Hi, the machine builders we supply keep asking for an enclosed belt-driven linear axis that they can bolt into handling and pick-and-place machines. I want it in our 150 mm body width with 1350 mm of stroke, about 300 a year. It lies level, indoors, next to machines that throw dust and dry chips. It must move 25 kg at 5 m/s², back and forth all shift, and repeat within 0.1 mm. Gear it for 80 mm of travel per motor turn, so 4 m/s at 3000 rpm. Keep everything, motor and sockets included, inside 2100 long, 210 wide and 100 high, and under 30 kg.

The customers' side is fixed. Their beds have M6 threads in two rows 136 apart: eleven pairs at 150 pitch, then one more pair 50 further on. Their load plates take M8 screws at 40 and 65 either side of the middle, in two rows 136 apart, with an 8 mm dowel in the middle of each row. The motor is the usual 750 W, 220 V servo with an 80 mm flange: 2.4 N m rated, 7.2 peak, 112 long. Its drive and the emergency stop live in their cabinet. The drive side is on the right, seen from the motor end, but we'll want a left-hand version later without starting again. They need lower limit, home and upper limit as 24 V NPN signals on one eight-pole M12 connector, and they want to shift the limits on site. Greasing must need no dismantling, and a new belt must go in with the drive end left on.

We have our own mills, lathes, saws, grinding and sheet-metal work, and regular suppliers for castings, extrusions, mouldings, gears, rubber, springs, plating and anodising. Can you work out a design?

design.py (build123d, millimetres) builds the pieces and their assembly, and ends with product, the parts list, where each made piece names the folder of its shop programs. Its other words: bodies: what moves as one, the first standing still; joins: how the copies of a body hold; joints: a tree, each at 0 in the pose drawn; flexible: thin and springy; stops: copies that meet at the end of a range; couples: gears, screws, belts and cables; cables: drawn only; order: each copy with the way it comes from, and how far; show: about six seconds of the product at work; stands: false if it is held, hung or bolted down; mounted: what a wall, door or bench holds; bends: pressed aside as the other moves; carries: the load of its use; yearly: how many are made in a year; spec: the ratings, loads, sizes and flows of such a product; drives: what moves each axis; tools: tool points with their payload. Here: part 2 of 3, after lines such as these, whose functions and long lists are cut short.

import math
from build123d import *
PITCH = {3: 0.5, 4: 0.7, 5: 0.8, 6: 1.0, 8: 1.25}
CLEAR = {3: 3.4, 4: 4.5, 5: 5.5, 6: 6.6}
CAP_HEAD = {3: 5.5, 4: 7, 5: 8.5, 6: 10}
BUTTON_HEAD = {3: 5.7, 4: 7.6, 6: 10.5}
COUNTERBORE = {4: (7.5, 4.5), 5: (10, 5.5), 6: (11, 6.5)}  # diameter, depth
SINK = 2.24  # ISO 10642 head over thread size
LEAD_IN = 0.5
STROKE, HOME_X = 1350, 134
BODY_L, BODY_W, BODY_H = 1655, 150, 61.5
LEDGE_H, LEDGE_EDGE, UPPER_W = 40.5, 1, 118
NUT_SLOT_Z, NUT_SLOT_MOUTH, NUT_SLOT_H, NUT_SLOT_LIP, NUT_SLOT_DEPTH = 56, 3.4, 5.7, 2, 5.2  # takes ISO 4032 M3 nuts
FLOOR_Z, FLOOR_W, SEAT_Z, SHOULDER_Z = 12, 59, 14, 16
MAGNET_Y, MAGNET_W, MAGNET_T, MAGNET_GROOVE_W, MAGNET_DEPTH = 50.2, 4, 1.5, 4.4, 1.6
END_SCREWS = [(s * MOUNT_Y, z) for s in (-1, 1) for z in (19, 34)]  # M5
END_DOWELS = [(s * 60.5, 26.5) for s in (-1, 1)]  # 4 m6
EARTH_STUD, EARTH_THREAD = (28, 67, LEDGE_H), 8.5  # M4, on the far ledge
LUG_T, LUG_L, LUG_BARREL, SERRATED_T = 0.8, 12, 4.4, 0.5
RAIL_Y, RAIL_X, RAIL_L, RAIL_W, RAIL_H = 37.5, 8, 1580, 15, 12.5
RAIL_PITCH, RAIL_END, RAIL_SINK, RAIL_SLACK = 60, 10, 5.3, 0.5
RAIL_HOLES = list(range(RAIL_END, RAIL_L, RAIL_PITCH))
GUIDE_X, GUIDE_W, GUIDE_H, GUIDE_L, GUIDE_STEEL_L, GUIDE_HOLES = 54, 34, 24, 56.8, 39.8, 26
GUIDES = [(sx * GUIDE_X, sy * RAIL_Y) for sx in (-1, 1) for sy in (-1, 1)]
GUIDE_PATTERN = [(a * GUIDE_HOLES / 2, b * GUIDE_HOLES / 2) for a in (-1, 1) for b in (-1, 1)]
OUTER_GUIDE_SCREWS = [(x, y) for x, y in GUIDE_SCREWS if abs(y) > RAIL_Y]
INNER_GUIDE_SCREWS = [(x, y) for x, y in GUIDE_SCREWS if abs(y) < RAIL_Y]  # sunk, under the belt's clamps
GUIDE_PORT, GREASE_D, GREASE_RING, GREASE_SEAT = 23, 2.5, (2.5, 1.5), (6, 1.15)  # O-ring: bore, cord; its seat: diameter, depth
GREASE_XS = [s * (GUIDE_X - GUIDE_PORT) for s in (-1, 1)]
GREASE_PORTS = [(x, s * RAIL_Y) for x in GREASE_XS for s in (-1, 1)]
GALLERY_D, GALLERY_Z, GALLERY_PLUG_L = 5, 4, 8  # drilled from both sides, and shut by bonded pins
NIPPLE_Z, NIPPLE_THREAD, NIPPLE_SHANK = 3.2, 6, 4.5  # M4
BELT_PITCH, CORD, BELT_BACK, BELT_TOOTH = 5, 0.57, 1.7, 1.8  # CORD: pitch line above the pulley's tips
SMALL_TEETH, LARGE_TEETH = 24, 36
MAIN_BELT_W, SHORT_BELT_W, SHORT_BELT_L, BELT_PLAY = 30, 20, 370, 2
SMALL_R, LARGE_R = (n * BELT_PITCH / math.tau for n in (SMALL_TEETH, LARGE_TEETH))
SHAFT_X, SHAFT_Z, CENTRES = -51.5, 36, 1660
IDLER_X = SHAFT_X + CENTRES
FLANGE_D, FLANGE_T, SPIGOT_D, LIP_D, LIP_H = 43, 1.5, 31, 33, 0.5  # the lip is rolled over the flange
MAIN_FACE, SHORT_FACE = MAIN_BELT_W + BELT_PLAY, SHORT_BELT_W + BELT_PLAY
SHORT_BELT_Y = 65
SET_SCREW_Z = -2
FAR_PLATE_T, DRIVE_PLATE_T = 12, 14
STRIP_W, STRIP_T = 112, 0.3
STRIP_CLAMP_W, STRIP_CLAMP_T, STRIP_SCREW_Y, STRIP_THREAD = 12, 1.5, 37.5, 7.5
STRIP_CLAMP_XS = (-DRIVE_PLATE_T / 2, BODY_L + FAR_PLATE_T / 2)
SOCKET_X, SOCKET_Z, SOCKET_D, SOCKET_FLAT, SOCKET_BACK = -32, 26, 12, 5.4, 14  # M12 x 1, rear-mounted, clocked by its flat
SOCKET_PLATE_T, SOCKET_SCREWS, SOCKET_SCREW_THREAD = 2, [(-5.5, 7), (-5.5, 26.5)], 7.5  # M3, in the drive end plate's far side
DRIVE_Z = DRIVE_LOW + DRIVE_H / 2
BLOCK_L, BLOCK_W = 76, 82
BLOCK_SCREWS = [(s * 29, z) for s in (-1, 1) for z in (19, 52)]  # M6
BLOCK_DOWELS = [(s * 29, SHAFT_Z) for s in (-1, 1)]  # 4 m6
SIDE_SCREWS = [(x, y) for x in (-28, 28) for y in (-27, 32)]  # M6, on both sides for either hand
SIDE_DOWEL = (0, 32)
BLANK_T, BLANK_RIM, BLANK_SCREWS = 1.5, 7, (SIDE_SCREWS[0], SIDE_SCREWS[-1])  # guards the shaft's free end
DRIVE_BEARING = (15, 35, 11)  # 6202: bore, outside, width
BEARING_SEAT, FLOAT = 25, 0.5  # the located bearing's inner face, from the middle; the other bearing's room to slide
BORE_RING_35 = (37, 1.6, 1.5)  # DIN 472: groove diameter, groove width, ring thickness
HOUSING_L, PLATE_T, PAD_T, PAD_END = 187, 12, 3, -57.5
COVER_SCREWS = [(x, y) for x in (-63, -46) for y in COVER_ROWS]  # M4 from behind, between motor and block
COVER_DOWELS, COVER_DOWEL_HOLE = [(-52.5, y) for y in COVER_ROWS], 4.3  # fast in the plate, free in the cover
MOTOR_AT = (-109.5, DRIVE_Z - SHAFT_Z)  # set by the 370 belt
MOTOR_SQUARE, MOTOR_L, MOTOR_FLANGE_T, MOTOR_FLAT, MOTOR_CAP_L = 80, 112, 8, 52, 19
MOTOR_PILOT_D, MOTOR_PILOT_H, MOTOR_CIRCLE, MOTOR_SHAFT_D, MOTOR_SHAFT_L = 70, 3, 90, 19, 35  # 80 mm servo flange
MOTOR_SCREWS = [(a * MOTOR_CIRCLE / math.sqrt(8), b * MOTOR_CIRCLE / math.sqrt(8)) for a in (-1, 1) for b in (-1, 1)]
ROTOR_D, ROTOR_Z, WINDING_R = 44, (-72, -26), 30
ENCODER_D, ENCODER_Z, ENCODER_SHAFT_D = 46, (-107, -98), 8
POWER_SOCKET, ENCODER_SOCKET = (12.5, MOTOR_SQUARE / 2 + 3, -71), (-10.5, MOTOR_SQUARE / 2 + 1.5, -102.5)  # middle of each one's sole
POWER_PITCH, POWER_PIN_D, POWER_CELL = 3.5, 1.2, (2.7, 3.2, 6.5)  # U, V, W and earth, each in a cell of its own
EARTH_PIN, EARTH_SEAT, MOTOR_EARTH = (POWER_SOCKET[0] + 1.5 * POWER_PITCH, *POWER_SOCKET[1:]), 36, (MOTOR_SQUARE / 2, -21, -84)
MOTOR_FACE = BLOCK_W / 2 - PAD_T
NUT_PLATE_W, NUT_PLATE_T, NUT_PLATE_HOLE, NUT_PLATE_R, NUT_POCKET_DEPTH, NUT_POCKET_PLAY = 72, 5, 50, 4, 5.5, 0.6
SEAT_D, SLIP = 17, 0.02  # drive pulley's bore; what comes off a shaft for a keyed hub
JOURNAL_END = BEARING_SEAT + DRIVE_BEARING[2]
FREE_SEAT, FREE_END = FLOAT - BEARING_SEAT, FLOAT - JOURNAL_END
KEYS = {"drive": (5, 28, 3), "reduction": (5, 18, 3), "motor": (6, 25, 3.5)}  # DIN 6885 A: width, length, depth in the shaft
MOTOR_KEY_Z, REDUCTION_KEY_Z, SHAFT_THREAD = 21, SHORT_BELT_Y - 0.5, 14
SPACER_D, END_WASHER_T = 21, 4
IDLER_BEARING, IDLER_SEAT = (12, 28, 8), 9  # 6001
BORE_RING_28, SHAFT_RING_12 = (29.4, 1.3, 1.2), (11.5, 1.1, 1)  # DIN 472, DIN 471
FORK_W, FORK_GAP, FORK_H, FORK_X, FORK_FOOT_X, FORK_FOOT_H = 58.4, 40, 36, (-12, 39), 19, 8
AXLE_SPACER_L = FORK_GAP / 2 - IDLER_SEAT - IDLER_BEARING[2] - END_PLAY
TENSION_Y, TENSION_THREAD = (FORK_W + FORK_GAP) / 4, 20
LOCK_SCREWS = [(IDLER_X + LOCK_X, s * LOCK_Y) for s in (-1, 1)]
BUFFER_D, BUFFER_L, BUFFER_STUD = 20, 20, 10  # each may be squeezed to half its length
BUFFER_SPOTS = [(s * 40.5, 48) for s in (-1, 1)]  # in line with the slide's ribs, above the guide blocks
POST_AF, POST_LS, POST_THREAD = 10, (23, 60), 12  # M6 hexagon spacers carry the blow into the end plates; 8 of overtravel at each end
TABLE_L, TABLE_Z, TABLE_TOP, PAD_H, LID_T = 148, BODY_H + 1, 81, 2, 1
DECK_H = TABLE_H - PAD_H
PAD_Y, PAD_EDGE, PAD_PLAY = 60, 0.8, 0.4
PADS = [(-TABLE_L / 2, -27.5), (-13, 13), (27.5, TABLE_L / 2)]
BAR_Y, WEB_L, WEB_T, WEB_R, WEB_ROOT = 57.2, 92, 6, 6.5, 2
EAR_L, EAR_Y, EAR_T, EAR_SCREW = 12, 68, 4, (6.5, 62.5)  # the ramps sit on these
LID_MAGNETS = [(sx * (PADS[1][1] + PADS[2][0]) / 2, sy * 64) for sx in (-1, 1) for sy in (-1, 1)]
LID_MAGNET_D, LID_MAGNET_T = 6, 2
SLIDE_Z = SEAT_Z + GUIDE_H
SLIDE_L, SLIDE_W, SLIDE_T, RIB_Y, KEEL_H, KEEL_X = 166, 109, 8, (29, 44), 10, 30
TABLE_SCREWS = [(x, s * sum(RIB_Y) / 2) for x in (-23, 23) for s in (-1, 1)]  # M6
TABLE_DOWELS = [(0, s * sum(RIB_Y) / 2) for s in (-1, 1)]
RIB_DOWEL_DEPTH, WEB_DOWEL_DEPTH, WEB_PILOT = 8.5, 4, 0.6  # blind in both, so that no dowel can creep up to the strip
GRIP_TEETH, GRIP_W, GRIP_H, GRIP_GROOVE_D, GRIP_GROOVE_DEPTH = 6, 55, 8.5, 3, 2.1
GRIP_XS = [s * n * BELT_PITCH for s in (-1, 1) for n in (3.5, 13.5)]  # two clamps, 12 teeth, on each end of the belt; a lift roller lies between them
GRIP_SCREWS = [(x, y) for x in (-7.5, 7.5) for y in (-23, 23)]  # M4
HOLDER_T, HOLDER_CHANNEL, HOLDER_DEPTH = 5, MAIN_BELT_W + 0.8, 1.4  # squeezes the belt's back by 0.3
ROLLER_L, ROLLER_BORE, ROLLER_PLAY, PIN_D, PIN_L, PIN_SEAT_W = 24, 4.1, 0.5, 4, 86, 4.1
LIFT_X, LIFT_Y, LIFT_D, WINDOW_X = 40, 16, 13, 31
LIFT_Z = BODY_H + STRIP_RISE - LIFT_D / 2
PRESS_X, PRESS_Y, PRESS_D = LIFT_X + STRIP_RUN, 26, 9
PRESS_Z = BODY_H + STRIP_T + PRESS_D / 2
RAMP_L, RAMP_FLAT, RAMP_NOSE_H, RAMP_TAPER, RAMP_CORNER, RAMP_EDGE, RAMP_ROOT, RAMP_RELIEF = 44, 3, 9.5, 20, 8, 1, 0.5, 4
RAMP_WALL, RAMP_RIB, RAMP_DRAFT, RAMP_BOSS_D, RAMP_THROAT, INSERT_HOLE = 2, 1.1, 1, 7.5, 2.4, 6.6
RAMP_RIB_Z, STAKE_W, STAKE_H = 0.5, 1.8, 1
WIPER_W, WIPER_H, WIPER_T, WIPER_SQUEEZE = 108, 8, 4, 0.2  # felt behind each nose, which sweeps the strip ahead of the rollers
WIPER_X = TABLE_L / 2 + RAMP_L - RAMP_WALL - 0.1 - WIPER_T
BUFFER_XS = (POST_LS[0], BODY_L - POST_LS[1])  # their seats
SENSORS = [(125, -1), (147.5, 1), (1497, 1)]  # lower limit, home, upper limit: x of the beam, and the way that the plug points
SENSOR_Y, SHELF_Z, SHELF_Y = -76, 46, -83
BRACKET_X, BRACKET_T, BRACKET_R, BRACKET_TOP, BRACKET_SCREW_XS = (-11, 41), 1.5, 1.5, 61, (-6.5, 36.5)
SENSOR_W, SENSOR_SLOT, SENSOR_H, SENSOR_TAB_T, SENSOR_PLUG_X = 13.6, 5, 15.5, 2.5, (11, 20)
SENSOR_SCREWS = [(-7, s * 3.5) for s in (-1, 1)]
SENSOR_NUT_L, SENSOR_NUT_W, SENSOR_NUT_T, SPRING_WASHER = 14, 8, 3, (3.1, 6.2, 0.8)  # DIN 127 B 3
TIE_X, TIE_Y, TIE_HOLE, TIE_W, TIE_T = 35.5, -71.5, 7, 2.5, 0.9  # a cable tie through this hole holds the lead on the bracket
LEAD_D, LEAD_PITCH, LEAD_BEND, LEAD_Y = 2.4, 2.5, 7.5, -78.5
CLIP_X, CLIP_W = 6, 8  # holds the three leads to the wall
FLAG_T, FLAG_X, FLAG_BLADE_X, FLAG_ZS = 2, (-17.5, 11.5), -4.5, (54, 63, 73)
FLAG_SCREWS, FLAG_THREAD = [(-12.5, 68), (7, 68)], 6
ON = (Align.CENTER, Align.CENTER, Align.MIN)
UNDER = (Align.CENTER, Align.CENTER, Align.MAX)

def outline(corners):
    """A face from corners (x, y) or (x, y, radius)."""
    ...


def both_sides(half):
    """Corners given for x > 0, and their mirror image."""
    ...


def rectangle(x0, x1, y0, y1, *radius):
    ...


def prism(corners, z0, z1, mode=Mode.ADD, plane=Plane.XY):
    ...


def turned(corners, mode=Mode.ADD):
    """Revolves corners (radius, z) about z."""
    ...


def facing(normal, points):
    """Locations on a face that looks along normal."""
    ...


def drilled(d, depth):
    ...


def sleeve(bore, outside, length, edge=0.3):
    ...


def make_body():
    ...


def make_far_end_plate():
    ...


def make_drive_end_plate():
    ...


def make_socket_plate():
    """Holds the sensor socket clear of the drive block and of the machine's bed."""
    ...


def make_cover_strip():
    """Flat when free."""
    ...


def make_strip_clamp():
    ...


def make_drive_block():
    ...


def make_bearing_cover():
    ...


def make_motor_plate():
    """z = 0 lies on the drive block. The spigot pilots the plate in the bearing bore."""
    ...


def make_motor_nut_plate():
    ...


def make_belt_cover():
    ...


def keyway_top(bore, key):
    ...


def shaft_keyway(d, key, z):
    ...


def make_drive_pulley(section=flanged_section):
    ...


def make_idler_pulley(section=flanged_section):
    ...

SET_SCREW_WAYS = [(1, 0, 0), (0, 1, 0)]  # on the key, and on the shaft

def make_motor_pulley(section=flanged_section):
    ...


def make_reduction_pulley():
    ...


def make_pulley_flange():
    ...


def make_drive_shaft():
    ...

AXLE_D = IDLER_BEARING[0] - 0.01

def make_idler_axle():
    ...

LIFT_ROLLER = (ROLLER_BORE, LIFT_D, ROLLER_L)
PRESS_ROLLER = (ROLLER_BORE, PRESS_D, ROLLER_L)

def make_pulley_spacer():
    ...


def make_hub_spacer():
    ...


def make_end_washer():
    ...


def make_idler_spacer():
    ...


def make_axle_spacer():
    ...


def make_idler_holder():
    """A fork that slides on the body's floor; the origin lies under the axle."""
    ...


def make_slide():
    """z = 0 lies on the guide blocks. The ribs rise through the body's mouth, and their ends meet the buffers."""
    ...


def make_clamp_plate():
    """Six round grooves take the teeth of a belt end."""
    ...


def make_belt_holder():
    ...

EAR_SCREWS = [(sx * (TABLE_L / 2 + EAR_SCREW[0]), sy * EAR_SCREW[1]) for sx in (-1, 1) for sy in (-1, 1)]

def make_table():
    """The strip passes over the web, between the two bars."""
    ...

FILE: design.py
def lid_outline():
    """Notched round the six pads."""
    x0, x1, inner, outer = PADS[1][1] + PAD_PLAY, PADS[2][0] - PAD_PLAY, PAD_Y - PAD_PLAY, BODY_W / 2 - PAD_EDGE
    quarter = [(TABLE_L / 2, inner, 0.5), (x1, inner), (x1, outer, 0.5), (x0, outer, 0.5), (x0, inner)]
    return both_sides([(c[0], -c[1], *c[2:]) for c in reversed(quarter)] + quarter)


def make_table_cover():
    with BuildPart() as p:
        prism(lid_outline(), 0, LID_T)
    return p.part


WIPER = rectangle(-WIPER_W / 2, WIPER_W / 2, 0, WIPER_H, 0.5)


def make_strip_wiper():
    with BuildPart() as p:
        prism(WIPER, 0, WIPER_T)
    return p.part


def ramp_solid(inset=0.0):
    """The ramp's drafted wedge, or with an inset the room inside it. x = 0 is the table's end."""
    slant, fall = math.radians(RAMP_TAPER), (DECK_H - RAMP_NOSE_H) / (RAMP_L - RAMP_FLAT)
    knee, side = RAMP_FLAT - inset * math.tan(slant / 2), BODY_W / 2 - inset
    nose = (RAMP_L - inset, side - (RAMP_L - inset - knee) * math.tan(slant), RAMP_CORNER - inset)
    half = [nose, (knee, side), (inset / 2, side)] if not inset else [nose, (knee, side), (-5, side)]
    with BuildPart(mode=Mode.PRIVATE) as p:
        extrude(outline(half + [(c[0], -c[1], *c[2:]) for c in reversed(half)]), DECK_H - inset, dir=(0, 0, 1), taper=RAMP_DRAFT)
        prism([(RAMP_FLAT, DECK_H - inset), (RAMP_L + 6, RAMP_NOSE_H - 6 * fall - inset), (RAMP_L + 6, DECK_H + 1), (RAMP_FLAT, DECK_H + 1)],
              -BODY_W, BODY_W, Mode.SUBTRACT, Plane.XZ)
        slope = p.faces().sort_by(lambda f: f.area if f.normal_at().Z > 0.5 else 0)[-1]
        fillet([e for e in slope.edges() if e.center().X > RAMP_FLAT + 1], RAMP_ROOT if inset else RAMP_EDGE)
    return p.part


def make_ramp_cap(staked=True):
    """As moulded, the four inner ribs have open seats with an ear on each side; the ears are melted over the roller shaft."""
    pin_x, pin_z = PRESS_X - TABLE_L / 2, PRESS_Z - TABLE_Z
    cheek = ROLLER_L / 2 + ROLLER_PLAY + RAMP_RIB / 2
    seats = [s * (PRESS_Y + t * cheek) for s in (-1, 1) for t in (-1, 1)]
    stops = [s * (PIN_L / 2 + 0.3 + RAMP_RIB / 2) for s in (-1, 1)]
    with BuildPart(mode=Mode.PRIVATE) as inside:
        with BuildSketch(Plane.XY.offset(RAMP_NOSE_H)):
            Rectangle(2 * RAMP_WALL, BODY_W)
            with Locations([(EAR_SCREW[0] / 2, s * EAR_SCREW[1]) for s in (-1, 1)]):
                Rectangle(EAR_SCREW[0], RAMP_RIB)
        extrude(amount=DECK_H - RAMP_NOSE_H, taper=-RAMP_DRAFT)
        with BuildSketch(Plane.XY.offset(EAR_T)):
            with Locations([(EAR_SCREW[0], s * EAR_SCREW[1]) for s in (-1, 1)]):
                Circle(RAMP_BOSS_D / 2)
        extrude(amount=DECK_H - EAR_T, taper=-RAMP_DRAFT)
        with BuildSketch(Plane.XY.offset(RAMP_RIB_Z)):
            with Locations([(pin_x, y) for y in seats + stops]):
                Rectangle(3 * PIN_D, RAMP_RIB)
        extrude(amount=DECK_H, taper=-RAMP_DRAFT / 2)
        with Locations([(pin_x, y, pin_z) for y in seats]):
            Cylinder(PIN_D / 2, 2 * RAMP_RIB, rotation=(90, 0, 0), mode=Mode.SUBTRACT)
        mouth = [(RAMP_THROAT / 2, 0), (RAMP_THROAT / 2, pin_z)] if staked else [(PIN_D / 2 + 0.05, 0), (PIN_D / 2, pin_z)]
        prism([(pin_x + x, z) for x, z in both_sides(mouth)], -seats[-1] - RAMP_RIB, seats[-1] + RAMP_RIB, Mode.SUBTRACT, Plane.XZ)
    with BuildPart(mode=Mode.PRIVATE) as room:
        add(ramp_solid(RAMP_WALL))
        add(inside.part, mode=Mode.SUBTRACT)
        roof = room.faces().sort_by(lambda f: f.area if f.normal_at().Z > 0.5 else 0)[-1]
        fillet([e for root in roof.inner_wires() for e in root.edges()], RAMP_ROOT)
    with BuildPart() as p:
        add(ramp_solid())
        add(room.part, mode=Mode.SUBTRACT)
        if not staked:
            with Locations([(pin_x + s * (PIN_D / 2 + 0.05 + STAKE_W / 2), y, RAMP_RIB_Z) for y in seats for s in (-1, 1)]):
                Box(STAKE_W, RAMP_RIB, STAKE_H, align=UNDER)
        # The nose clears the strip and its clamp
        prism(both_sides([(STRIP_W / 2 + 1.5, 0), (STRIP_W / 2 + 0.5, RAMP_RELIEF)]), pin_x + 2 * PIN_D, RAMP_L, Mode.SUBTRACT, Plane.YZ)
        with facing((0, 0, -1), [(EAR_SCREW[0], s * EAR_SCREW[1], EAR_T) for s in (-1, 1)]):
            drilled(4, INSERT_HOLE)
            Cone(1.7, 1.9, DECK_H - EAR_T - RAMP_WALL - 0.5, align=UNDER, mode=Mode.SUBTRACT)
    return p.part


def make_lift_roller():
    return sleeve(*LIFT_ROLLER)


def make_press_roller():
    return sleeve(*PRESS_ROLLER)


def make_roller_shaft():
    with BuildPart() as p:
        Cylinder(PIN_D / 2, PIN_L)
        chamfer(p.edges().filter_by(GeomType.CIRCLE), 0.3)
    return p.part


# ================================================================ sensor hardware
def sensor_bracket(way):
    """An angle that hangs on the wall's nut slot. The origin lies under the beam, on the wall, at the shelf's height."""
    reach, rise, t = -SHELF_Y - UPPER_W / 2, BRACKET_TOP - SHELF_Z, BRACKET_T
    with BuildPart() as p:
        prism([(0, rise), (-t, rise), (-t, 0, BRACKET_R), (-reach, 0), (-reach, -t), (0, -t, BRACKET_R + t)], *BRACKET_X, plane=Plane.YZ)
        with facing((0, 1, 0), [(x, 0, NUT_SLOT_Z - SHELF_Z) for x in BRACKET_SCREW_XS]):
            drilled(CLEAR[3], t)
        with Locations([(x, SENSOR_Y + UPPER_W / 2 + y) for x, y in SENSOR_SCREWS]):
            drilled(CLEAR[3], t)
        with Locations((TIE_X, TIE_Y + UPPER_W / 2)):
            drilled(TIE_HOLE, t)
        if way < 0:
            mirror(about=Plane.YZ, mode=Mode.REPLACE)
    return p.part


def make_sensor_bracket():
    return sensor_bracket(1)


def make_left_sensor_bracket():
    return sensor_bracket(-1)


SENSOR_NUT = rectangle(*[SENSOR_SCREWS[0][0] + s * SENSOR_NUT_W / 2 for s in (-1, 1)], -SENSOR_NUT_L / 2, SENSOR_NUT_L / 2, 1)


def make_sensor_nut_plate():
    with BuildPart() as p:
        prism(SENSOR_NUT, 0, SENSOR_NUT_T)
        with Locations([(x, y, SENSOR_NUT_T) for x, y in SENSOR_SCREWS]):
            drilled(3, SENSOR_NUT_T)
    return p.part


FLAG = [(FLAG_BLADE_X, FLAG_ZS[0], 0.5), (FLAG_X[1], FLAG_ZS[0], 0.5), (FLAG_X[1], FLAG_ZS[2], 1), (FLAG_X[0], FLAG_ZS[2], 1),
        (FLAG_X[0], FLAG_ZS[1], 1), (FLAG_BLADE_X, FLAG_ZS[1], 0.5)]
FLAG = [(x, z - TABLE_Z, r) for x, z, r in FLAG]


def make_sensor_flag():
    with BuildPart() as p:
        prism(FLAG, 0, FLAG_T)
        with Locations([(x, z - TABLE_Z, FLAG_T) for x, z in FLAG_SCREWS]):
            drilled(CLEAR[3], FLAG_T)
    return p.part


# ================================================================ bought parts
RAIL_SECTION = [(RAIL_W / 2, 0.5), (RAIL_W / 2, 3.5), (5.5, 5.5), (5.5, 7.5), (RAIL_W / 2, 9.5), (RAIL_W / 2, 11.5), (6.5, RAIL_H)]


def make_rail():
    with BuildPart() as p:
        prism(both_sides([(RAIL_W / 2 - 0.5, 0)] + RAIL_SECTION), 0, RAIL_L, plane=Plane.YZ)
        with Locations([(x, 0, RAIL_H) for x in RAIL_HOLES]):
            drilled(CLEAR[4], RAIL_H)
            drilled(7.5, RAIL_SINK)
    return p.part


def make_guide_block():
    """z = 0 is the rail's seat; the top grease port is in the end cap toward -x, and leads to the races."""
    with BuildPart() as p:
        prism(rectangle(-GUIDE_W / 2, GUIDE_W / 2, 4.5, GUIDE_H), -GUIDE_STEEL_L / 2, GUIDE_STEEL_L / 2, plane=Plane.YZ)
        prism(rectangle(0.5 - GUIDE_W / 2, GUIDE_W / 2 - 0.5, 4.5, GUIDE_H - 0.7, 1.5), -GUIDE_L / 2, GUIDE_L / 2, plane=Plane.YZ)
        race = [(y + 0.05, z + 0.05 * (z > 11)) for y, z in RAIL_SECTION]
        prism(both_sides(race), -GUIDE_L, GUIDE_L, Mode.SUBTRACT, Plane.YZ)
        with Locations((-GUIDE_PORT, 0, GUIDE_H - 0.1)):
            Cylinder(GREASE_SEAT[0] / 2 + 1, 1, align=UNDER)
        with Locations((-GUIDE_PORT, 0, GUIDE_H)):
            drilled(*GREASE_SEAT)
            drilled(GREASE_D, GUIDE_H - RAIL_H)
        with Locations([(x, y, GUIDE_H) for x, y in GUIDE_PATTERN]):
            drilled(4, 6)
    return p.part


def make_motor():
    """z = 0 is the flange's face; the encoder cap and its socket are at the far end."""
    half, flat, back = MOTOR_SQUARE / 2, MOTOR_FLAT / 2, MOTOR_CAP_L - MOTOR_L

    def square(corner):
        return both_sides([(x, -y) for x, y in reversed(corner)] + corner)

    with BuildPart() as p:
        prism(square([(half, 33), (37.5, 37.5), (33, half)]), -MOTOR_FLANGE_T, 0)
        chamfer(p.edges().group_by(Axis.Z)[-1], 0.8)
        prism(square([(half, flat), (flat + 4, flat), (flat, flat + 4), (flat, half)]), back, -MOTOR_FLANGE_T)
        prism(square([(half, 16), (half - 2, 18), (33, 18), (33, 23), (23, 33), (18, 33), (18, half - 2), (16, half)]), -MOTOR_L, back)
        Cylinder(MOTOR_PILOT_D / 2, MOTOR_PILOT_H, align=ON)
        # The pads of the two sockets, and the heads of the screws that hold the rear shield
        prism(rectangle(-flat, 1, flat + 3, ENCODER_SOCKET[1]), -MOTOR_L, back + 2)
        prism(rectangle(-3, 24, half, POWER_SOCKET[1]), -79, -61)
        prism(rectangle(-flat, -18, 33, ENCODER_SOCKET[1]), back - 5, back, Mode.SUBTRACT)
        with Locations([(-22, 36.5, back), (-36.5, -22, back), (22, -36.5, back), (36.5, 22, back)]):
            Cylinder(2.75, 3, align=UNDER)
        with Locations(MOTOR_SCREWS):
            drilled(6, MOTOR_FLANGE_T)
        with Locations((0, 0, MOTOR_PILOT_H)):
            drilled(MOTOR_SHAFT_D + 0.1, MOTOR_PILOT_H - ENCODER_Z[1])
        turned(rectangle(0, ROTOR_D / 2 + 0.5, ROTOR_Z[0] - 0.5, ROTOR_Z[1] + 0.5), Mode.SUBTRACT)
        turned(rectangle(0, ENCODER_D / 2 + 4, ENCODER_Z[0] - 2, ENCODER_Z[1]), Mode.SUBTRACT)
        for socket, d, floor in ((POWER_SOCKET, 5, WINDING_R), (EARTH_PIN, 2.5, EARTH_SEAT), (ENCODER_SOCKET, 5, 0)):
            with facing((0, 1, 0), [socket]):
                drilled(d, socket[1] - floor)
        with facing((1, 0, 0), [MOTOR_EARTH]):
            drilled(4, EARTH_THREAD)
    return p.part


def make_encoder():
    with BuildPart() as p:
        turned(rectangle(ENCODER_SHAFT_D / 2 + 0.05, ENCODER_D / 2, *ENCODER_Z))
    return p.part


def socket_body(width, depth, height):
    """Stands on y = 0. Gives the plane of its mouth, which opens toward the motor's rear."""
    prism(both_sides([(width / 2, 0), (width / 2 - 0.5, height)]), -depth / 2, depth / 2)
    return Plane((0, height / 2, -depth / 2), x_dir=(-1, 0, 0), z_dir=(0, 0, -1))


def keyed_mouth(x, width, height):
    a, b = width / 2, height / 2
    return [(x - a, -b), (x + a, -b), (x + a, b - 0.8), (x + a - 0.8, b), (x - a, b)]


def make_power_socket():
    """Ribs part the four pins, and the earth pin is longest"""
    width, height, depth = POWER_CELL
    with BuildPart() as p:
        mouth = socket_body(16, 8, 5)
        for k, length in enumerate((6, 4.5, 4.5, 4.5)):
            x = (k - 1.5) * POWER_PITCH
            prism(keyed_mouth(x, width, height), -depth, 0, Mode.SUBTRACT, mouth)
            with Locations(mouth.location * Pos(x, 0, -depth)):
                Cylinder(POWER_PIN_D / 2, length, align=ON)
    return p.part


def make_encoder_socket():
    """Nine pins in a keyed mouth"""
    with BuildPart() as p:
        mouth = socket_body(19, 13, 4.5)
        prism(keyed_mouth(0, 17, 2.9), -7, 0, Mode.SUBTRACT, mouth)
        with BuildSketch(mouth.offset(-7)):
            with GridLocations(1.8, 1, 9, 1):
                Circle(0.4)
        extrude(amount=5)
    return p.part


def make_motor_shaft():
    with BuildPart() as p:
        r = (MOTOR_SHAFT_D - 0.01) / 2
        tail, shoulder = ENCODER_SHAFT_D / 2, ROTOR_Z[0] - 18
        turned([(0, ENCODER_Z[0]), (tail, ENCODER_Z[0]), (tail, shoulder), (r, shoulder), (r, MOTOR_SHAFT_L - LEAD_IN), (r - LEAD_IN, MOTOR_SHAFT_L), (0, MOTOR_SHAFT_L)])
        turned(rectangle(0, ROTOR_D / 2, *ROTOR_Z))
        shaft_keyway(MOTOR_SHAFT_D, "motor", MOTOR_KEY_Z)
    return p.part


def make_key(key):
    """Lies as in a shaft about z whose keyway's floor is x = 0."""
    width, length, _ = KEYS[key]
    with BuildPart() as p:
        with BuildSketch(Plane.YZ):
            SlotOverall(length, width, rotation=90)
        extrude(amount=width)
    return p.part


def belt_path(r0, r1, centres):
    """The pitch line round a wheel r0 at the origin and r1 at x = centres: its length, straight span and wrap round r1, and the place at s, from where it leaves r0 on top, and out along the normal."""
    lean = math.asin((r0 - r1) / centres)
    span, wrap1, wrap0 = centres * math.cos(lean), r1 * (math.pi - 2 * lean), r0 * (math.pi + 2 * lean)
    length, up = 2 * span + wrap0 + wrap1, math.pi / 2 - lean

    def at(s, out=0.0):
        s %= length
        if s < span:
            x, r, angle, run = 0, r0, up, s
        elif s < span + wrap1:
            x, r, angle, run = centres, r1, up - (s - span) / r1, 0
        elif s < 2 * span + wrap1:
            x, r, angle, run = centres, r1, -up, s - span - wrap1
        else:
            x, r, angle, run = 0, r0, -up - (s - 2 * span - wrap1) / r0, 0
        c, n = math.cos(angle), math.sin(angle)
        return x + (r + out) * c + run * n, (r + out) * n - run * c

    return length, span, wrap1, at


def toothed_belt(r0, r1, centres, width, first):
    """A loop with a tooth at first along its pitch line. The round HTD teeth are drawn with straight flanks"""
    length, span, wrap, at = belt_path(r0, r1, centres)
    teeth, back = round(length / BELT_PITCH), BELT_BACK - CORD
    tooth = [(-1.45, 0), (-0.8, BELT_TOOTH), (0.8, BELT_TOOTH), (1.45, 0)]
    with BuildPart() as p:
        with BuildSketch(Plane.XY.offset(-width / 2)):
            with BuildLine():
                Line(at(0, back), at(span, back))
                ThreePointArc(at(span, back), at(span + wrap / 2, back), at(span + wrap, back))
                Line(at(span + wrap, back), at(2 * span + wrap, back))
                ThreePointArc(at(2 * span + wrap, back), (-r0 - back, 0), at(0, back))
            make_face()
            inside = [at(first + i * length / teeth + ds, 0.03 - CORD - h) for i in range(teeth) for ds, h in tooth]
            add(Face(Wire.make_polygon(inside[::-1])), mode=Mode.SUBTRACT)
        extrude(amount=width)
    return p.part


# Each pulley is turned so that a groove meets each tooth of its belt
MAIN_FIRST = (HOME_X - SHAFT_X) % BELT_PITCH
SHAFT_TURN = 90 - math.degrees(MAIN_FIRST / SMALL_R) - 180 / SMALL_TEETH
IDLER_TURN = 90 - math.degrees((MAIN_FIRST - CENTRES) % BELT_PITCH / SMALL_R) - 180 / SMALL_TEETH
SIDE_CENTRES, SIDE_WAY = math.hypot(*MOTOR_AT), math.degrees(math.atan2(MOTOR_AT[1], MOTOR_AT[0]))
SIDE_LEAVES = SIDE_WAY + 90 - math.degrees(math.asin((LARGE_R - SMALL_R) / SIDE_CENTRES))
SIDE_FIRST = math.radians(SIDE_LEAVES - SHAFT_TURN - 180 / LARGE_TEETH) * LARGE_R % BELT_PITCH
MOTOR_TURN = SIDE_LEAVES - math.degrees((SIDE_FIRST - belt_path(LARGE_R, SMALL_R, SIDE_CENTRES)[1]) % BELT_PITCH / SMALL_R) - 180 / SMALL_TEETH


def make_main_belt():
    """Open-ended; its two ends meet under the table's middle"""
    return toothed_belt(SMALL_R, SMALL_R, CENTRES, MAIN_BELT_W, MAIN_FIRST)


def make_short_belt():
    return toothed_belt(LARGE_R, SMALL_R, SIDE_CENTRES, SHORT_BELT_W, SIDE_FIRST)


def ring(bore, outside, height):
    with BuildPart() as p:
        with BuildSketch():
            Circle(outside / 2)
            Circle(bore / 2, mode=Mode.SUBTRACT)
        extrude(amount=height)
    return p.part


# Sealed ball bearings as two rings, without balls, cage and seals
def make_inner_ring(bore, outside, width):
    return sleeve(bore, bore + 0.32 * (outside - bore), width)


def make_outer_ring(bore, outside, width):
    return sleeve(bore + 0.32 * (outside - bore) + 0.1, outside, width)


def make_circlip(bore, outside, thickness):
    """Without its lugs"""
    with BuildPart() as p:
        add(ring(bore, outside, thickness))
        with Locations((0, outside / 2)):
            Box(2, outside, thickness, align=ON, mode=Mode.SUBTRACT)
    return p.part


def screw(size, length, head, key, socket_top):
    """head: corners (radius, z) from the shank outward and up."""
    tip = 0.12 * size
    with BuildPart() as p:
        turned([(0, -length), (size / 2 - tip, -length), (size / 2, tip - length), *head, (0, socket_top)])
        with BuildSketch(Plane.XY.offset(socket_top)):
            RegularPolygon(key / 2, 6, major_radius=False)
        extrude(amount=-0.45 * size, mode=Mode.SUBTRACT)
    return p.part


def make_cap_screw(size, length):
    r = CAP_HEAD[size] / 2
    return screw(size, length, [(size / 2, 0), (r, 0), (r, 0.9 * size), (0.9 * r, size)], size - 1, size)


def make_button_screw(size, length):
    r, h = BUTTON_HEAD[size] / 2, 0.55 * size
    return screw(size, length, [(size / 2, 0), (r, 0), (r, 0.15 * h), (0.85 * r, 0.55 * h), (0.5 * r, h)], size / 2 + 0.5, h)


def make_countersunk_screw(size, length):
    r = size * SINK / 2
    return screw(size, length, [(size / 2, size / 2 - r), (r, 0)], 2 * size / 3, 0)


def make_set_screw(size, length):
    return screw(size, length, [(size / 2, 0)], size / 2, 0)


def make_slot_nut():
    with BuildPart() as p:
        with BuildSketch():
            RegularPolygon(5.5 / 2, 6, major_radius=False)
            Circle(1.5, mode=Mode.SUBTRACT)
        extrude(amount=2.4)
    return p.part


def pin(d, length, edge):
    with BuildPart() as p:
        Cylinder(d / 2, length, align=ON)
        chamfer(p.edges().filter_by(GeomType.CIRCLE), edge)
    return p.part


def make_insert():
    with BuildPart() as p:
        turned(rectangle(1.5, 2, -5, 0))
    return p.part


def make_magnet_strip():
    with BuildPart() as p:
        prism(rectangle(0, BODY_L, -MAGNET_W / 2, MAGNET_W / 2), 0, MAGNET_T)
    return p.part

def make_buffer():
    with BuildPart() as p:
        turned([(0, -BUFFER_STUD), (3, -BUFFER_STUD), (3, 0), (BUFFER_D / 2, 0), (BUFFER_D / 2, BUFFER_L, 2), (0, BUFFER_L)])
    return p.part


def hexagon(across_flats, z0, z1):
    with BuildSketch(Plane.XY.offset(z0), mode=Mode.PRIVATE) as section:
        RegularPolygon(across_flats / 2, 6, major_radius=False)
    extrude(section.sketch, z1 - z0)


def make_buffer_post(length):
    with BuildPart() as p:
        hexagon(POST_AF, 0, length)
        Cylinder(3, BUFFER_STUD, align=UNDER)
        with Locations((0, 0, length)):
            drilled(6, POST_THREAD)
    return p.part


def make_grease_nipple():
    """Without its ball and spring"""
    with BuildPart() as p:
        hexagon(5, 0, 2)
        turned([(0, -NIPPLE_SHANK), (2, -NIPPLE_SHANK), (2, 2), (1.4, 3), (2, 4, 0.5), (1.2, 5.7), (0, 5.7)])
        with Locations((0, 0, 5.7)):
            drilled(1.5, 5.7 + NIPPLE_SHANK)
    return p.part


def make_o_ring(bore, cord):
    with BuildPart() as p:
        Torus((bore + cord) / 2, cord / 2)
    return p.part


def make_sensor():
    """The beam crosses the slot above the origin; the socket opens to +x."""
    half = SENSOR_W / 2
    with BuildPart() as p:
        prism(rectangle(-10.5, 0, -half, half, 1), 0, SENSOR_TAB_T)
        prism(rectangle(-3, SENSOR_PLUG_X[0], -half, half), 0, 5.5)
        for s in (-1, 1):
            prism(rectangle(-3, 3, s * SENSOR_SLOT / 2, s * half), 5.5, SENSOR_H)
        prism(rectangle(SENSOR_PLUG_X[0] - 4, SENSOR_PLUG_X[0], -5, 5), 1, 4, Mode.SUBTRACT)
        with Locations([(x, y, SENSOR_TAB_T) for x, y in SENSOR_SCREWS]):
            drilled(3.2, SENSOR_TAB_T)
    return p.part


def make_sensor_plug():
    with BuildPart() as p:
        prism(rectangle(SENSOR_PLUG_X[0] - 4, SENSOR_PLUG_X[0], -5, 5), 1, 4)
        prism(rectangle(*SENSOR_PLUG_X, -5.5, 5.5), 0.5, 4.5)
    return p.part


def make_lug():
    """A ring terminal; its barrel points to +x."""
    with BuildPart() as p:
        with BuildSketch():
            Circle(4)
            Rectangle(LUG_L - 1, 3, align=(Align.MIN, Align.CENTER))
            Circle(4.3 / 2, mode=Mode.SUBTRACT)
        extrude(amount=LUG_T)
        with facing((1, 0, 0), [(LUG_L, 0, LUG_BARREL / 2 + 0.1)]):
            Cylinder(LUG_BARREL / 2, 6.5, align=UNDER)
    return p.part


def make_cable_tie():
    """Drawn tight round a lead and the rim of a bracket's shelf; its head lies under the shelf."""
    def loop(out):
        inner, outer, low, top = TIE_Y - TIE_HOLE / 2 + 0.3 + out, SHELF_Y - out, -BRACKET_T - out, LEAD_D + 0.05 + out
        return [(outer, low), (inner, low), (inner, out / 2), (LEAD_Y + 0.6 + out / 3, top), (LEAD_Y - 0.6 - out / 3, top), (outer, out / 2)]

    with BuildPart() as p:
        prism(loop(TIE_T), -TIE_W / 2, TIE_W / 2, plane=Plane.YZ)
        prism(rectangle(SHELF_Y + 2.5, SHELF_Y + 6.5, -BRACKET_T - 3.5, -BRACKET_T), -2, 2, plane=Plane.YZ)
        prism(loop(0), -TIE_W, TIE_W, Mode.SUBTRACT, Plane.YZ)
    return p.part


def make_cable_clip():
    """The origin lies on the wall, at the nut slot."""
    t, knee, foot = BRACKET_T, LEDGE_H + 3 * LEAD_PITCH - NUT_SLOT_Z, LEDGE_H + 0.3 - NUT_SLOT_Z
    with BuildPart() as p:
        prism([(0, 4), (-t, 4), (-t, knee + t), (-LEAD_PITCH - t, knee + t, 1.5), (-LEAD_PITCH - t, foot), (-LEAD_PITCH, foot), (-LEAD_PITCH, knee), (0, knee)],
              -CLIP_W / 2, CLIP_W / 2, plane=Plane.YZ)
        with facing((0, 1, 0), [(0, 0, 0)]):
            drilled(CLEAR[3], t)
    return p.part


SOCKET_L, SOCKET_NUT_T = 15, 3


def make_socket():
    """z = 0 is its shoulder, behind the plate; the three leads are moulded into its back."""
    r = SOCKET_D / 2
    with BuildPart() as p:
        hexagon(17, -3, 0)
        turned([(0, -SOCKET_BACK), (r + 1, -SOCKET_BACK, 1), (r + 1, 0), (r, 0), (r, SOCKET_L), (4.6, SOCKET_L), (4.6, SOCKET_L - 8), (0, SOCKET_L - 8)])
        prism(rectangle(SOCKET_FLAT, r + 1, -r, r), 0, SOCKET_L, Mode.SUBTRACT)
        with Locations((0, 0, SOCKET_L - 8)):
            with PolarLocations(2.75, 7):
                Cylinder(0.4, 6, align=ON)
            Cylinder(0.4, 6, align=ON)
            with Locations((-4.4, 0)):
                Box(1.2, 1.4, 7, align=ON)
    return p.part


def make_socket_nut():
    with BuildPart() as p:
        hexagon(15, 0, SOCKET_NUT_T)
        with Locations((0, 0, SOCKET_NUT_T)):
            drilled(SOCKET_D, SOCKET_NUT_T)
    return p.part


# ================================================================ assembly
def across(x, y, z, turn=0.0):
    """Places a piece with its z toward the sensor side, y of the product being given."""
    return Location((x, y, z), (90, 0, 0)) * Rot(0, 0, turn)


def toward(way, x, y, z):
    return Plane((x, y, z), z_dir=way).location


def on_shaft(z):
    return across(SHAFT_X, -z, SHAFT_Z, SHAFT_TURN)


def on_idler(z):
    return across(IDLER_X, -z, SHAFT_Z, IDLER_TURN)


def on_motor(z):
    return across(SHAFT_X + MOTOR_AT[0], -z, DRIVE_Z, MOTOR_TURN)


def on_housing(x, y, z):
    return across(SHAFT_X + x, -z, SHAFT_Z + y)


def on_carriage(x, y, z, turn=0):
    return Location((HOME_X + x, y, z), (0, 0, turn))


SIDES, FLIP = (-1, 1), Rot(180, 0, 0)
TO_MOTOR, TO_FAR_END, TO_FRONT, TO_BACK, UP, DOWN = (-1, 0, 0), (1, 0, 0), (0, -1, 0), (0, 1, 0), (0, 0, 1), (0, 0, -1)
BLOCK_FACE, SEAM = BLOCK_W / 2, BLOCK_W / 2 + PLATE_T
GRIP_Z = SLIDE_Z + SLIDE_T
SENSOR_PLACES = [Location((x, SENSOR_Y, SHELF_Z), (0, 0, 90 - 90 * way)) for x, way in SENSORS]
EARTH_PLACES = [Plane(EARTH_STUD, x_dir=TO_MOTOR, z_dir=UP).location,
                Plane((on_housing(*MOTOR_AT, MOTOR_FACE) * Pos(MOTOR_EARTH)).position, x_dir=TO_BACK, z_dir=TO_FAR_END).location]
BRACKET_SCREWS = [x + way * at for x, way in SENSORS for at in BRACKET_SCREW_XS] + [CLIP_X]
SOCKET_PLACE = Plane((SOCKET_X, BODY_W / 2, SOCKET_Z), x_dir=TO_FAR_END, z_dir=TO_BACK).location

if __name__ == "__main__":
    rail, guide_block, magnet_strip, strip_clamp = make_rail(), make_guide_block(), make_magnet_strip(), make_strip_clamp()
    buffer, flange, ramp, end_washer = make_buffer(), make_pulley_flange(), make_ramp_cap(), make_end_washer()
    near_post, far_post = (make_buffer_post(length) for length in POST_LS)
    nipple, grease_ring, gallery_plug = make_grease_nipple(), make_o_ring(*GREASE_RING), pin(GALLERY_D, GALLERY_PLUG_L, LEAD_IN)
    clamp_plate, belt_holder, wiper = make_clamp_plate(), make_belt_holder(), make_strip_wiper()
    lift_roller, press_roller, roller_shaft = make_lift_roller(), make_press_roller(), make_roller_shaft()
    axle_spacer, bracket = make_axle_spacer(), make_sensor_bracket()
    sensor, plug, tie, slot_nut, insert = make_sensor(), make_sensor_plug(), make_cable_tie(), make_slot_nut(), make_insert()
    drive_inner, drive_outer = make_inner_ring(*DRIVE_BEARING), make_outer_ring(*DRIVE_BEARING)
    idler_inner, idler_outer = make_inner_ring(*IDLER_BEARING), make_outer_ring(*IDLER_BEARING)
    idler_clip, axle_clip = make_circlip(24, BORE_RING_28[0], BORE_RING_28[2]), make_circlip(SHAFT_RING_12[0], 15.7, SHAFT_RING_12[2])
    block_clip = make_circlip(30.2, BORE_RING_35[0], BORE_RING_35[2])
    dowel, magnet, washer = pin(4, 12, 0.4), pin(LID_MAGNET_D, LID_MAGNET_T, 0.2), ring(5.3, 10, 1)
    m4x8, m4x12, m4x16, m5x16, m5x20, m5x25, m6x16, m6x20 = (make_cap_screw(*s) for s in ((4, 8), (4, 12), (4, 16), (5, 16), (5, 20), (5, 25), (6, 16), (6, 20)))
    b3x6, b3x8, b4x20, b4x25, b6x10 = (make_button_screw(*s) for s in ((3, 6), (3, 8), (4, 20), (4, 25), (6, 10)))
    sensor_nut, spring_washer, c5x16 = make_sensor_nut_plate(), ring(*SPRING_WASHER), make_countersunk_screw(5, 16)
    c3x10, c6x16, grub4, grub6 = make_countersunk_screw(3, 10), make_countersunk_screw(6, 16), make_set_screw(4, 4), make_set_screw(4, 6)
    lug, serrated, b4x8 = make_lug(), ring(4.3, 8, SERRATED_T), make_button_screw(4, 8)
    end_faces = ((TO_MOTOR, 0, -DRIVE_PLATE_T), (TO_FAR_END, BODY_L, BODY_L + FAR_PLATE_T))
    shaft_ends = (on_shaft(SHORT_BELT_Y + SHORT_FACE / 2), on_shaft(FREE_END) * FLIP)
    assembly = Compound(children=[
        Location((0, 0, 0)) * make_body(),  # Body-1
        *[Location((0, s * MAGNET_Y, BODY_H - MAGNET_DEPTH)) * magnet_strip for s in SIDES],  # Magnet strip
        *[Location((RAIL_X, s * RAIL_Y, SEAT_Z)) * rail for s in SIDES],  # Rail
        *[Location((RAIL_X + x, s * RAIL_Y, SEAT_Z + RAIL_H - RAIL_SINK)) * m4x16 for s in SIDES for x in RAIL_HOLES],  # Rail screw
        Location(Plane((0, 0, 0), x_dir=TO_FRONT, z_dir=TO_MOTOR)) * make_drive_end_plate(),  # Drive end plate-1
        Location(Plane((BODY_L, 0, 0), x_dir=TO_BACK, z_dir=TO_FAR_END)) * make_far_end_plate(),  # Far end plate-1
        *[toward(way, out - way[0] * COUNTERBORE[5][1], y, z) * m5x20 for way, _, out in end_faces for y, z in END_SCREWS],  # End plate screw
        *[toward(TO_FAR_END, x - 6, y, z) * dowel for _, x, _ in end_faces for y, z in END_DOWELS],  # End plate dowel
        across(0, BODY_W / 2 + SOCKET_PLATE_T, 0) * make_socket_plate(),  # Socket plate-1
        *[toward(TO_BACK, x, BODY_W / 2 + SOCKET_PLATE_T, z) * b3x8 for x, z in SOCKET_SCREWS],  # Socket plate screw
        SOCKET_PLACE * make_socket(),  # Sensor socket-1
        SOCKET_PLACE * Pos(0, 0, SOCKET_PLATE_T) * make_socket_nut(),  # Socket nut-1
        Location((0, 0, BODY_H)) * make_cover_strip(),  # Cover strip-1
        *[Location((x, 0, BODY_H + STRIP_T)) * strip_clamp for x in STRIP_CLAMP_XS],  # Strip clamp
        *[Location((x, s * STRIP_SCREW_Y, BODY_H + STRIP_T + STRIP_CLAMP_T)) * b3x8 for x in STRIP_CLAMP_XS for s in SIDES],  # Strip screw
        *[toward(TO_FAR_END, 0, y, z) * near_post for y, z in BUFFER_SPOTS],  # Buffer post
        *[toward(TO_MOTOR, BODY_L, y, z) * far_post for y, z in BUFFER_SPOTS],  # Far buffer post
        *[toward(way, x, y, z) * buffer for way, x in zip((TO_FAR_END, TO_MOTOR), BUFFER_XS) for y, z in BUFFER_SPOTS],  # Buffer

        on_housing(0, 0, 0) * make_drive_block(),  # Drive block-1
        *[toward(TO_FAR_END, -COUNTERBORE[6][1], y, z) * m6x20 for y, z in BLOCK_SCREWS],  # Block screw
        *[toward(TO_FAR_END, -DRIVE_PLATE_T - 6, y, z) * dowel for y, z in BLOCK_DOWELS],  # Block dowel
        on_shaft(0) * make_drive_shaft(),  # Drive shaft-1
        on_shaft(0) * Pos(SEAT_D / 2 - KEYS["drive"][2], 0, 0) * make_key("drive"),  # Drive key-1
        on_shaft(0) * make_drive_pulley(),  # Drive pulley-1
        *[place(z) * flange for place, face, at in ((on_shaft, MAIN_FACE, 0), (on_idler, MAIN_FACE, 0), (on_motor, SHORT_FACE, SHORT_BELT_Y))
          for z in (at + face / 2, at - face / 2 - FLANGE_T)],  # Pulley flange
        on_shaft(FREE_SEAT) * make_pulley_spacer(),  # Pulley spacer-1
        *[on_shaft(z) * drive_inner for z in (BEARING_SEAT, FREE_END)],  # Drive bearing inner ring
        *[on_housing(0, 0, z) * drive_outer for z in (BEARING_SEAT, FREE_END)],  # Drive bearing outer ring
        *[on_housing(0, 0, z) * block_clip for z in (BEARING_SEAT - BORE_RING_35[2], JOURNAL_END, -JOURNAL_END - BORE_RING_35[1])],  # Block circlip
        on_housing(0, 0, -BLOCK_FACE - BLANK_T) * make_bearing_cover(),  # Bearing cover-1
        *[on_housing(x, y, -BLOCK_FACE - BLANK_T) * FLIP * b6x10 for x, y in BLANK_SCREWS],  # Bearing cover screw
        on_shaft(JOURNAL_END) * make_hub_spacer(),  # Hub spacer-1
        on_shaft(REDUCTION_KEY_Z) * Pos(DRIVE_BEARING[0] / 2 - KEYS["reduction"][2], 0, 0) * make_key("reduction"),  # Reduction key-1
        on_shaft(SHORT_BELT_Y) * make_reduction_pulley(),  # Reduction pulley-1
        *[place * end_washer for place in shaft_ends],  # End washer
        *[place * Pos(0, 0, END_WASHER_T) * c5x16 for place in shaft_ends],  # Shaft screw
        on_housing(0, 0, 0) * make_main_belt(),  # Main belt-1

        on_housing(0, 0, BLOCK_FACE) * make_motor_plate(),  # Motor plate-1
        on_housing(*SIDE_DOWEL, BLOCK_FACE - 6) * dowel,  # Motor plate dowel-1
        *[on_housing(x, y, SEAM - COUNTERBORE[6][1]) * m6x16 for x, y in SIDE_SCREWS],  # Motor plate screw
        on_housing(*MOTOR_AT, SEAM - NUT_POCKET_DEPTH) * make_motor_nut_plate(),  # Motor nut plate-1
        on_housing(*MOTOR_AT, MOTOR_FACE) * make_motor(),  # Servo motor-1
        on_motor(MOTOR_FACE) * make_motor_shaft(),  # Servo motor shaft-1
        on_housing(*MOTOR_AT, MOTOR_FACE) * make_encoder(),  # Motor encoder-1
        on_housing(*MOTOR_AT, MOTOR_FACE) * Pos(POWER_SOCKET) * make_power_socket(),  # Motor power socket-1
        on_housing(*MOTOR_AT, MOTOR_FACE) * Pos(ENCODER_SOCKET) * make_encoder_socket(),  # Motor encoder socket-1
        *[on_housing(MOTOR_AT[0] + x, MOTOR_AT[1] + y, MOTOR_FACE - MOTOR_FLANGE_T) * FLIP * m5x25 for x, y in MOTOR_SCREWS],  # Motor screw
        on_motor(MOTOR_FACE + MOTOR_KEY_Z) * Pos(MOTOR_SHAFT_D / 2 - KEYS["motor"][2], 0, 0) * make_key("motor"),  # Motor key-1
        on_motor(SHORT_BELT_Y) * make_motor_pulley(),  # Motor pulley-1
        *[on_motor(SHORT_BELT_Y + SET_SCREW_Z) * toward(way, way[0] * (r + 4), way[1] * (r + 4), 0) * grub4
          for way, r in zip(SET_SCREW_WAYS, (keyway_top(MOTOR_SHAFT_D, "motor") - 0.3, MOTOR_SHAFT_D / 2))],  # Pulley set screw
        across(SHAFT_X, -SHORT_BELT_Y, SHAFT_Z, SIDE_WAY) * make_short_belt(),  # Short belt-1
        on_housing(0, 0, SEAM) * make_belt_cover(),  # Belt cover-1
        *[on_housing(x, y, SEAM - 6) * dowel for x, y in COVER_DOWELS],  # Cover dowel
        *[on_housing(x, y, MOTOR_FACE if x < PAD_END else BLOCK_FACE) * FLIP * b4x25 for x, y in COVER_SCREWS],  # Cover screw

        Location((IDLER_X, 0, FLOOR_Z)) * make_idler_holder(),  # Idler holder-1
        on_idler(0) * make_idler_axle(),  # Idler axle-1
        on_idler(0) * make_idler_pulley(),  # Idler pulley-1
        *[on_idler(z) * idler_clip for z in (IDLER_SEAT - BORE_RING_28[2], -IDLER_SEAT)],  # Idler circlip
        *[on_idler(z) * idler_inner for z in (IDLER_SEAT, -IDLER_SEAT - IDLER_BEARING[2])],  # Idler bearing inner ring
        *[on_idler(z) * idler_outer for z in (IDLER_SEAT, -IDLER_SEAT - IDLER_BEARING[2])],  # Idler bearing outer ring
        on_idler(-IDLER_SEAT) * make_idler_spacer(),  # Idler spacer-1
        *[on_idler(z) * axle_spacer for z in (IDLER_SEAT + IDLER_BEARING[2], -IDLER_SEAT - IDLER_BEARING[2] - AXLE_SPACER_L)],  # Axle spacer
        *[on_idler(z) * axle_clip for z in (FORK_W / 2 + 0.05, -FORK_W / 2 - 0.05 - SHAFT_RING_12[2])],  # Axle circlip
        Location((IDLER_X, TENSION_Y, SHAFT_Z + AXLE_D / 2 + 6)) * grub6,  # Axle set screw-1
        *[toward(TO_FAR_END, BODY_L + FAR_PLATE_T - COUNTERBORE[5][1], s * TENSION_Y, SHAFT_Z) * m5x25 for s in SIDES],  # Tension screw
        *[Location((x, y, FLOOR_Z + FORK_FOOT_H)) * washer for x, y in LOCK_SCREWS],  # Lock washer
        *[Location((x, y, FLOOR_Z + FORK_FOOT_H + 1)) * m5x16 for x, y in LOCK_SCREWS],  # Lock screw

        *[on_carriage(x, y, SEAT_Z, 180 * (x < 0)) * guide_block for x, y in GUIDES],  # Guide block
        on_carriage(0, 0, SLIDE_Z) * make_slide(),  # Slide-1
        *[on_carriage(x, y, GRIP_Z) * m4x12 for x, y in OUTER_GUIDE_SCREWS],  # Guide screw
        *[on_carriage(x, y, GRIP_Z - COUNTERBORE[4][1]) * m4x8 for x, y in INNER_GUIDE_SCREWS],  # Inner guide screw
        *[on_carriage(x, y, SLIDE_Z - GREASE_SEAT[1] / 2) * grease_ring for x, y in GREASE_PORTS],  # Block seal
        *[on_carriage(x, RAIL_Y, TABLE_Z - GREASE_SEAT[1] / 2) * grease_ring for x in GREASE_XS],  # Riser seal
        *[toward((0, -s, 0), HOME_X + x, s * SLIDE_W / 2, SLIDE_Z + GALLERY_Z) * gallery_plug for s in SIDES for x in GREASE_XS],  # Gallery plug
        *[toward(TO_BACK, HOME_X + x, BODY_W / 2, TABLE_Z + NIPPLE_Z) * nipple for x in GREASE_XS],  # Grease nipple
        *[on_carriage(x, 0, GRIP_Z) * clamp_plate for x in GRIP_XS],  # Clamp plate
        *[on_carriage(x, 0, GRIP_Z + GRIP_H) * belt_holder for x in GRIP_XS],  # Belt holder
        *[on_carriage(at + x, y, GRIP_Z + GRIP_H + HOLDER_T) * b4x20 for at in GRIP_XS for x, y in GRIP_SCREWS],  # Belt screw
        on_carriage(0, 0, TABLE_Z) * make_table(),  # Table-1
        *[on_carriage(x, y, TABLE_Z - RIB_DOWEL_DEPTH) * dowel for x, y in TABLE_DOWELS],  # Table dowel
        *[on_carriage(x, y, TABLE_Z + WEB_T) * c6x16 for x, y in TABLE_SCREWS],  # Table screw
        *[across(HOME_X + s * x, 0, z) * roller_shaft for x, z in ((LIFT_X, LIFT_Z), (PRESS_X, PRESS_Z)) for s in SIDES],  # Roller shaft
        *[across(HOME_X + s * LIFT_X, t * LIFT_Y + ROLLER_L / 2, LIFT_Z) * lift_roller for s in SIDES for t in SIDES],  # Lift roller
        *[across(HOME_X + s * PRESS_X, t * PRESS_Y + ROLLER_L / 2, PRESS_Z) * press_roller for s in SIDES for t in SIDES],  # Press roller
        *[on_carriage(s * TABLE_L / 2, 0, TABLE_Z, 90 - 90 * s) * ramp for s in SIDES],  # Ramp cap
        *[on_carriage(s * WIPER_X, 0, BODY_H + STRIP_T - WIPER_SQUEEZE, 90 - 90 * s) * Plane.YZ.location * wiper for s in SIDES],  # Strip wiper
        *[on_carriage(x, y, TABLE_Z + EAR_T) * FLIP * insert for x, y in EAR_SCREWS],  # Ramp insert
        *[on_carriage(x, y, TABLE_Z) * FLIP * c3x10 for x, y in EAR_SCREWS],  # Ramp screw
        *[on_carriage(x, y, TABLE_Z + DECK_H - LID_MAGNET_T) * magnet for x, y in LID_MAGNETS],  # Cover magnet
        on_carriage(0, 0, TABLE_Z + DECK_H) * make_table_cover(),  # Table cover-1
        across(HOME_X, -BODY_W / 2, TABLE_Z) * make_sensor_flag(),  # Sensor flag-1
        *[across(HOME_X + x, -BODY_W / 2 - FLAG_T, z) * b3x6 for x, z in FLAG_SCREWS],  # Flag screw

        Location((SENSORS[0][0], -UPPER_W / 2, SHELF_Z)) * make_left_sensor_bracket(),  # Left sensor bracket-1
        *[Location((x, -UPPER_W / 2, SHELF_Z)) * bracket for x, _ in SENSORS[1:]],  # Sensor bracket
        *[across(x, NUT_SLOT_LIP + 2.4 - UPPER_W / 2, NUT_SLOT_Z) * slot_nut for x in BRACKET_SCREWS],  # Slot nut
        *[across(x, -UPPER_W / 2 - BRACKET_T, NUT_SLOT_Z) * b3x6 for x in BRACKET_SCREWS],  # Bracket screw
        *[place * sensor for place in SENSOR_PLACES],  # Sensor
        *[place * plug for place in SENSOR_PLACES],  # Sensor plug
        *[place * Pos(0, 0, -BRACKET_T - SENSOR_NUT_T) * sensor_nut for place in SENSOR_PLACES],  # Sensor nut plate
        *[place * Pos(x, y, SENSOR_TAB_T) * spring_washer for place in SENSOR_PLACES for x, y in SENSOR_SCREWS],  # Sensor washer
        *[place * Pos(x, y, SENSOR_TAB_T + SPRING_WASHER[2]) * b3x8 for place in SENSOR_PLACES for x, y in SENSOR_SCREWS],  # Sensor screw
        *[Location((x + way * TIE_X, 0, SHELF_Z)) * tie for x, way in SENSORS],  # Cable tie
        Location((CLIP_X, -UPPER_W / 2, NUT_SLOT_Z)) * make_cable_clip(),  # Cable clip-1
        *[place * serrated for place in EARTH_PLACES],  # Earth washer
        *[place * Pos(0, 0, SERRATED_T) * lug for place in EARTH_PLACES],  # Earth lug
        *[place * Pos(0, 0, SERRATED_T + LUG_T) * b4x8 for place in EARTH_PLACES],  # Earth screw
    ])


# ================================================================ product
def copies(name, first, last=None):
    """Name-1 to Name-first, or Name-first to Name-last."""
    return [f"{name}-{i}" for i in (range(first, last + 1) if last else range(1, first + 1))]


def made(name, material, finish, **more):
    return {name: {"folder": name.lower().replace(" ", "_"), "material": material, "finish": finish, **more}}


def thread(male, d, z0, z1, pitch=None):
    return {"male": male, "d": d, "pitch": pitch or PITCH[d], "from": [0, 0, z0], "to": [0, 0, z1]}


def put(names, way=None, travel=30, **more):
    return {"put": [names] if isinstance(names, str) else names, **({"from": list(way), "travel": travel} if way else {}), **more}


def flanged(pulley, first):
    return [put(pulley), put(f"Pulley flange-{first}", TO_FRONT, 10), put(f"Pulley flange-{first + 1}", TO_BACK, 10)]


def routed(d, corners, finish="light grey rubber"):
    """A cable on the frame along corners (x, y, z, bend radius); its two ends have no radius."""
    spots = [Vector(c[:3]) for c in corners]
    ways = [(b - a).normalized() for a, b in zip(spots, spots[1:])]
    points = [(spots[0], ways[0])]
    for corner, spot, before, after in zip(corners[1:], spots[1:], ways, ways[1:]):
        reach = corner[3] * math.tan(math.radians(before.get_angle(after)) / 2)
        points += [(spot - before * reach, before), (spot + after * reach, after)]
    points.append((spots[-1], ways[-1]))
    return {"d": d, "finish": finish, "through": [["frame", list(at), list(way)] for at, way in points]}
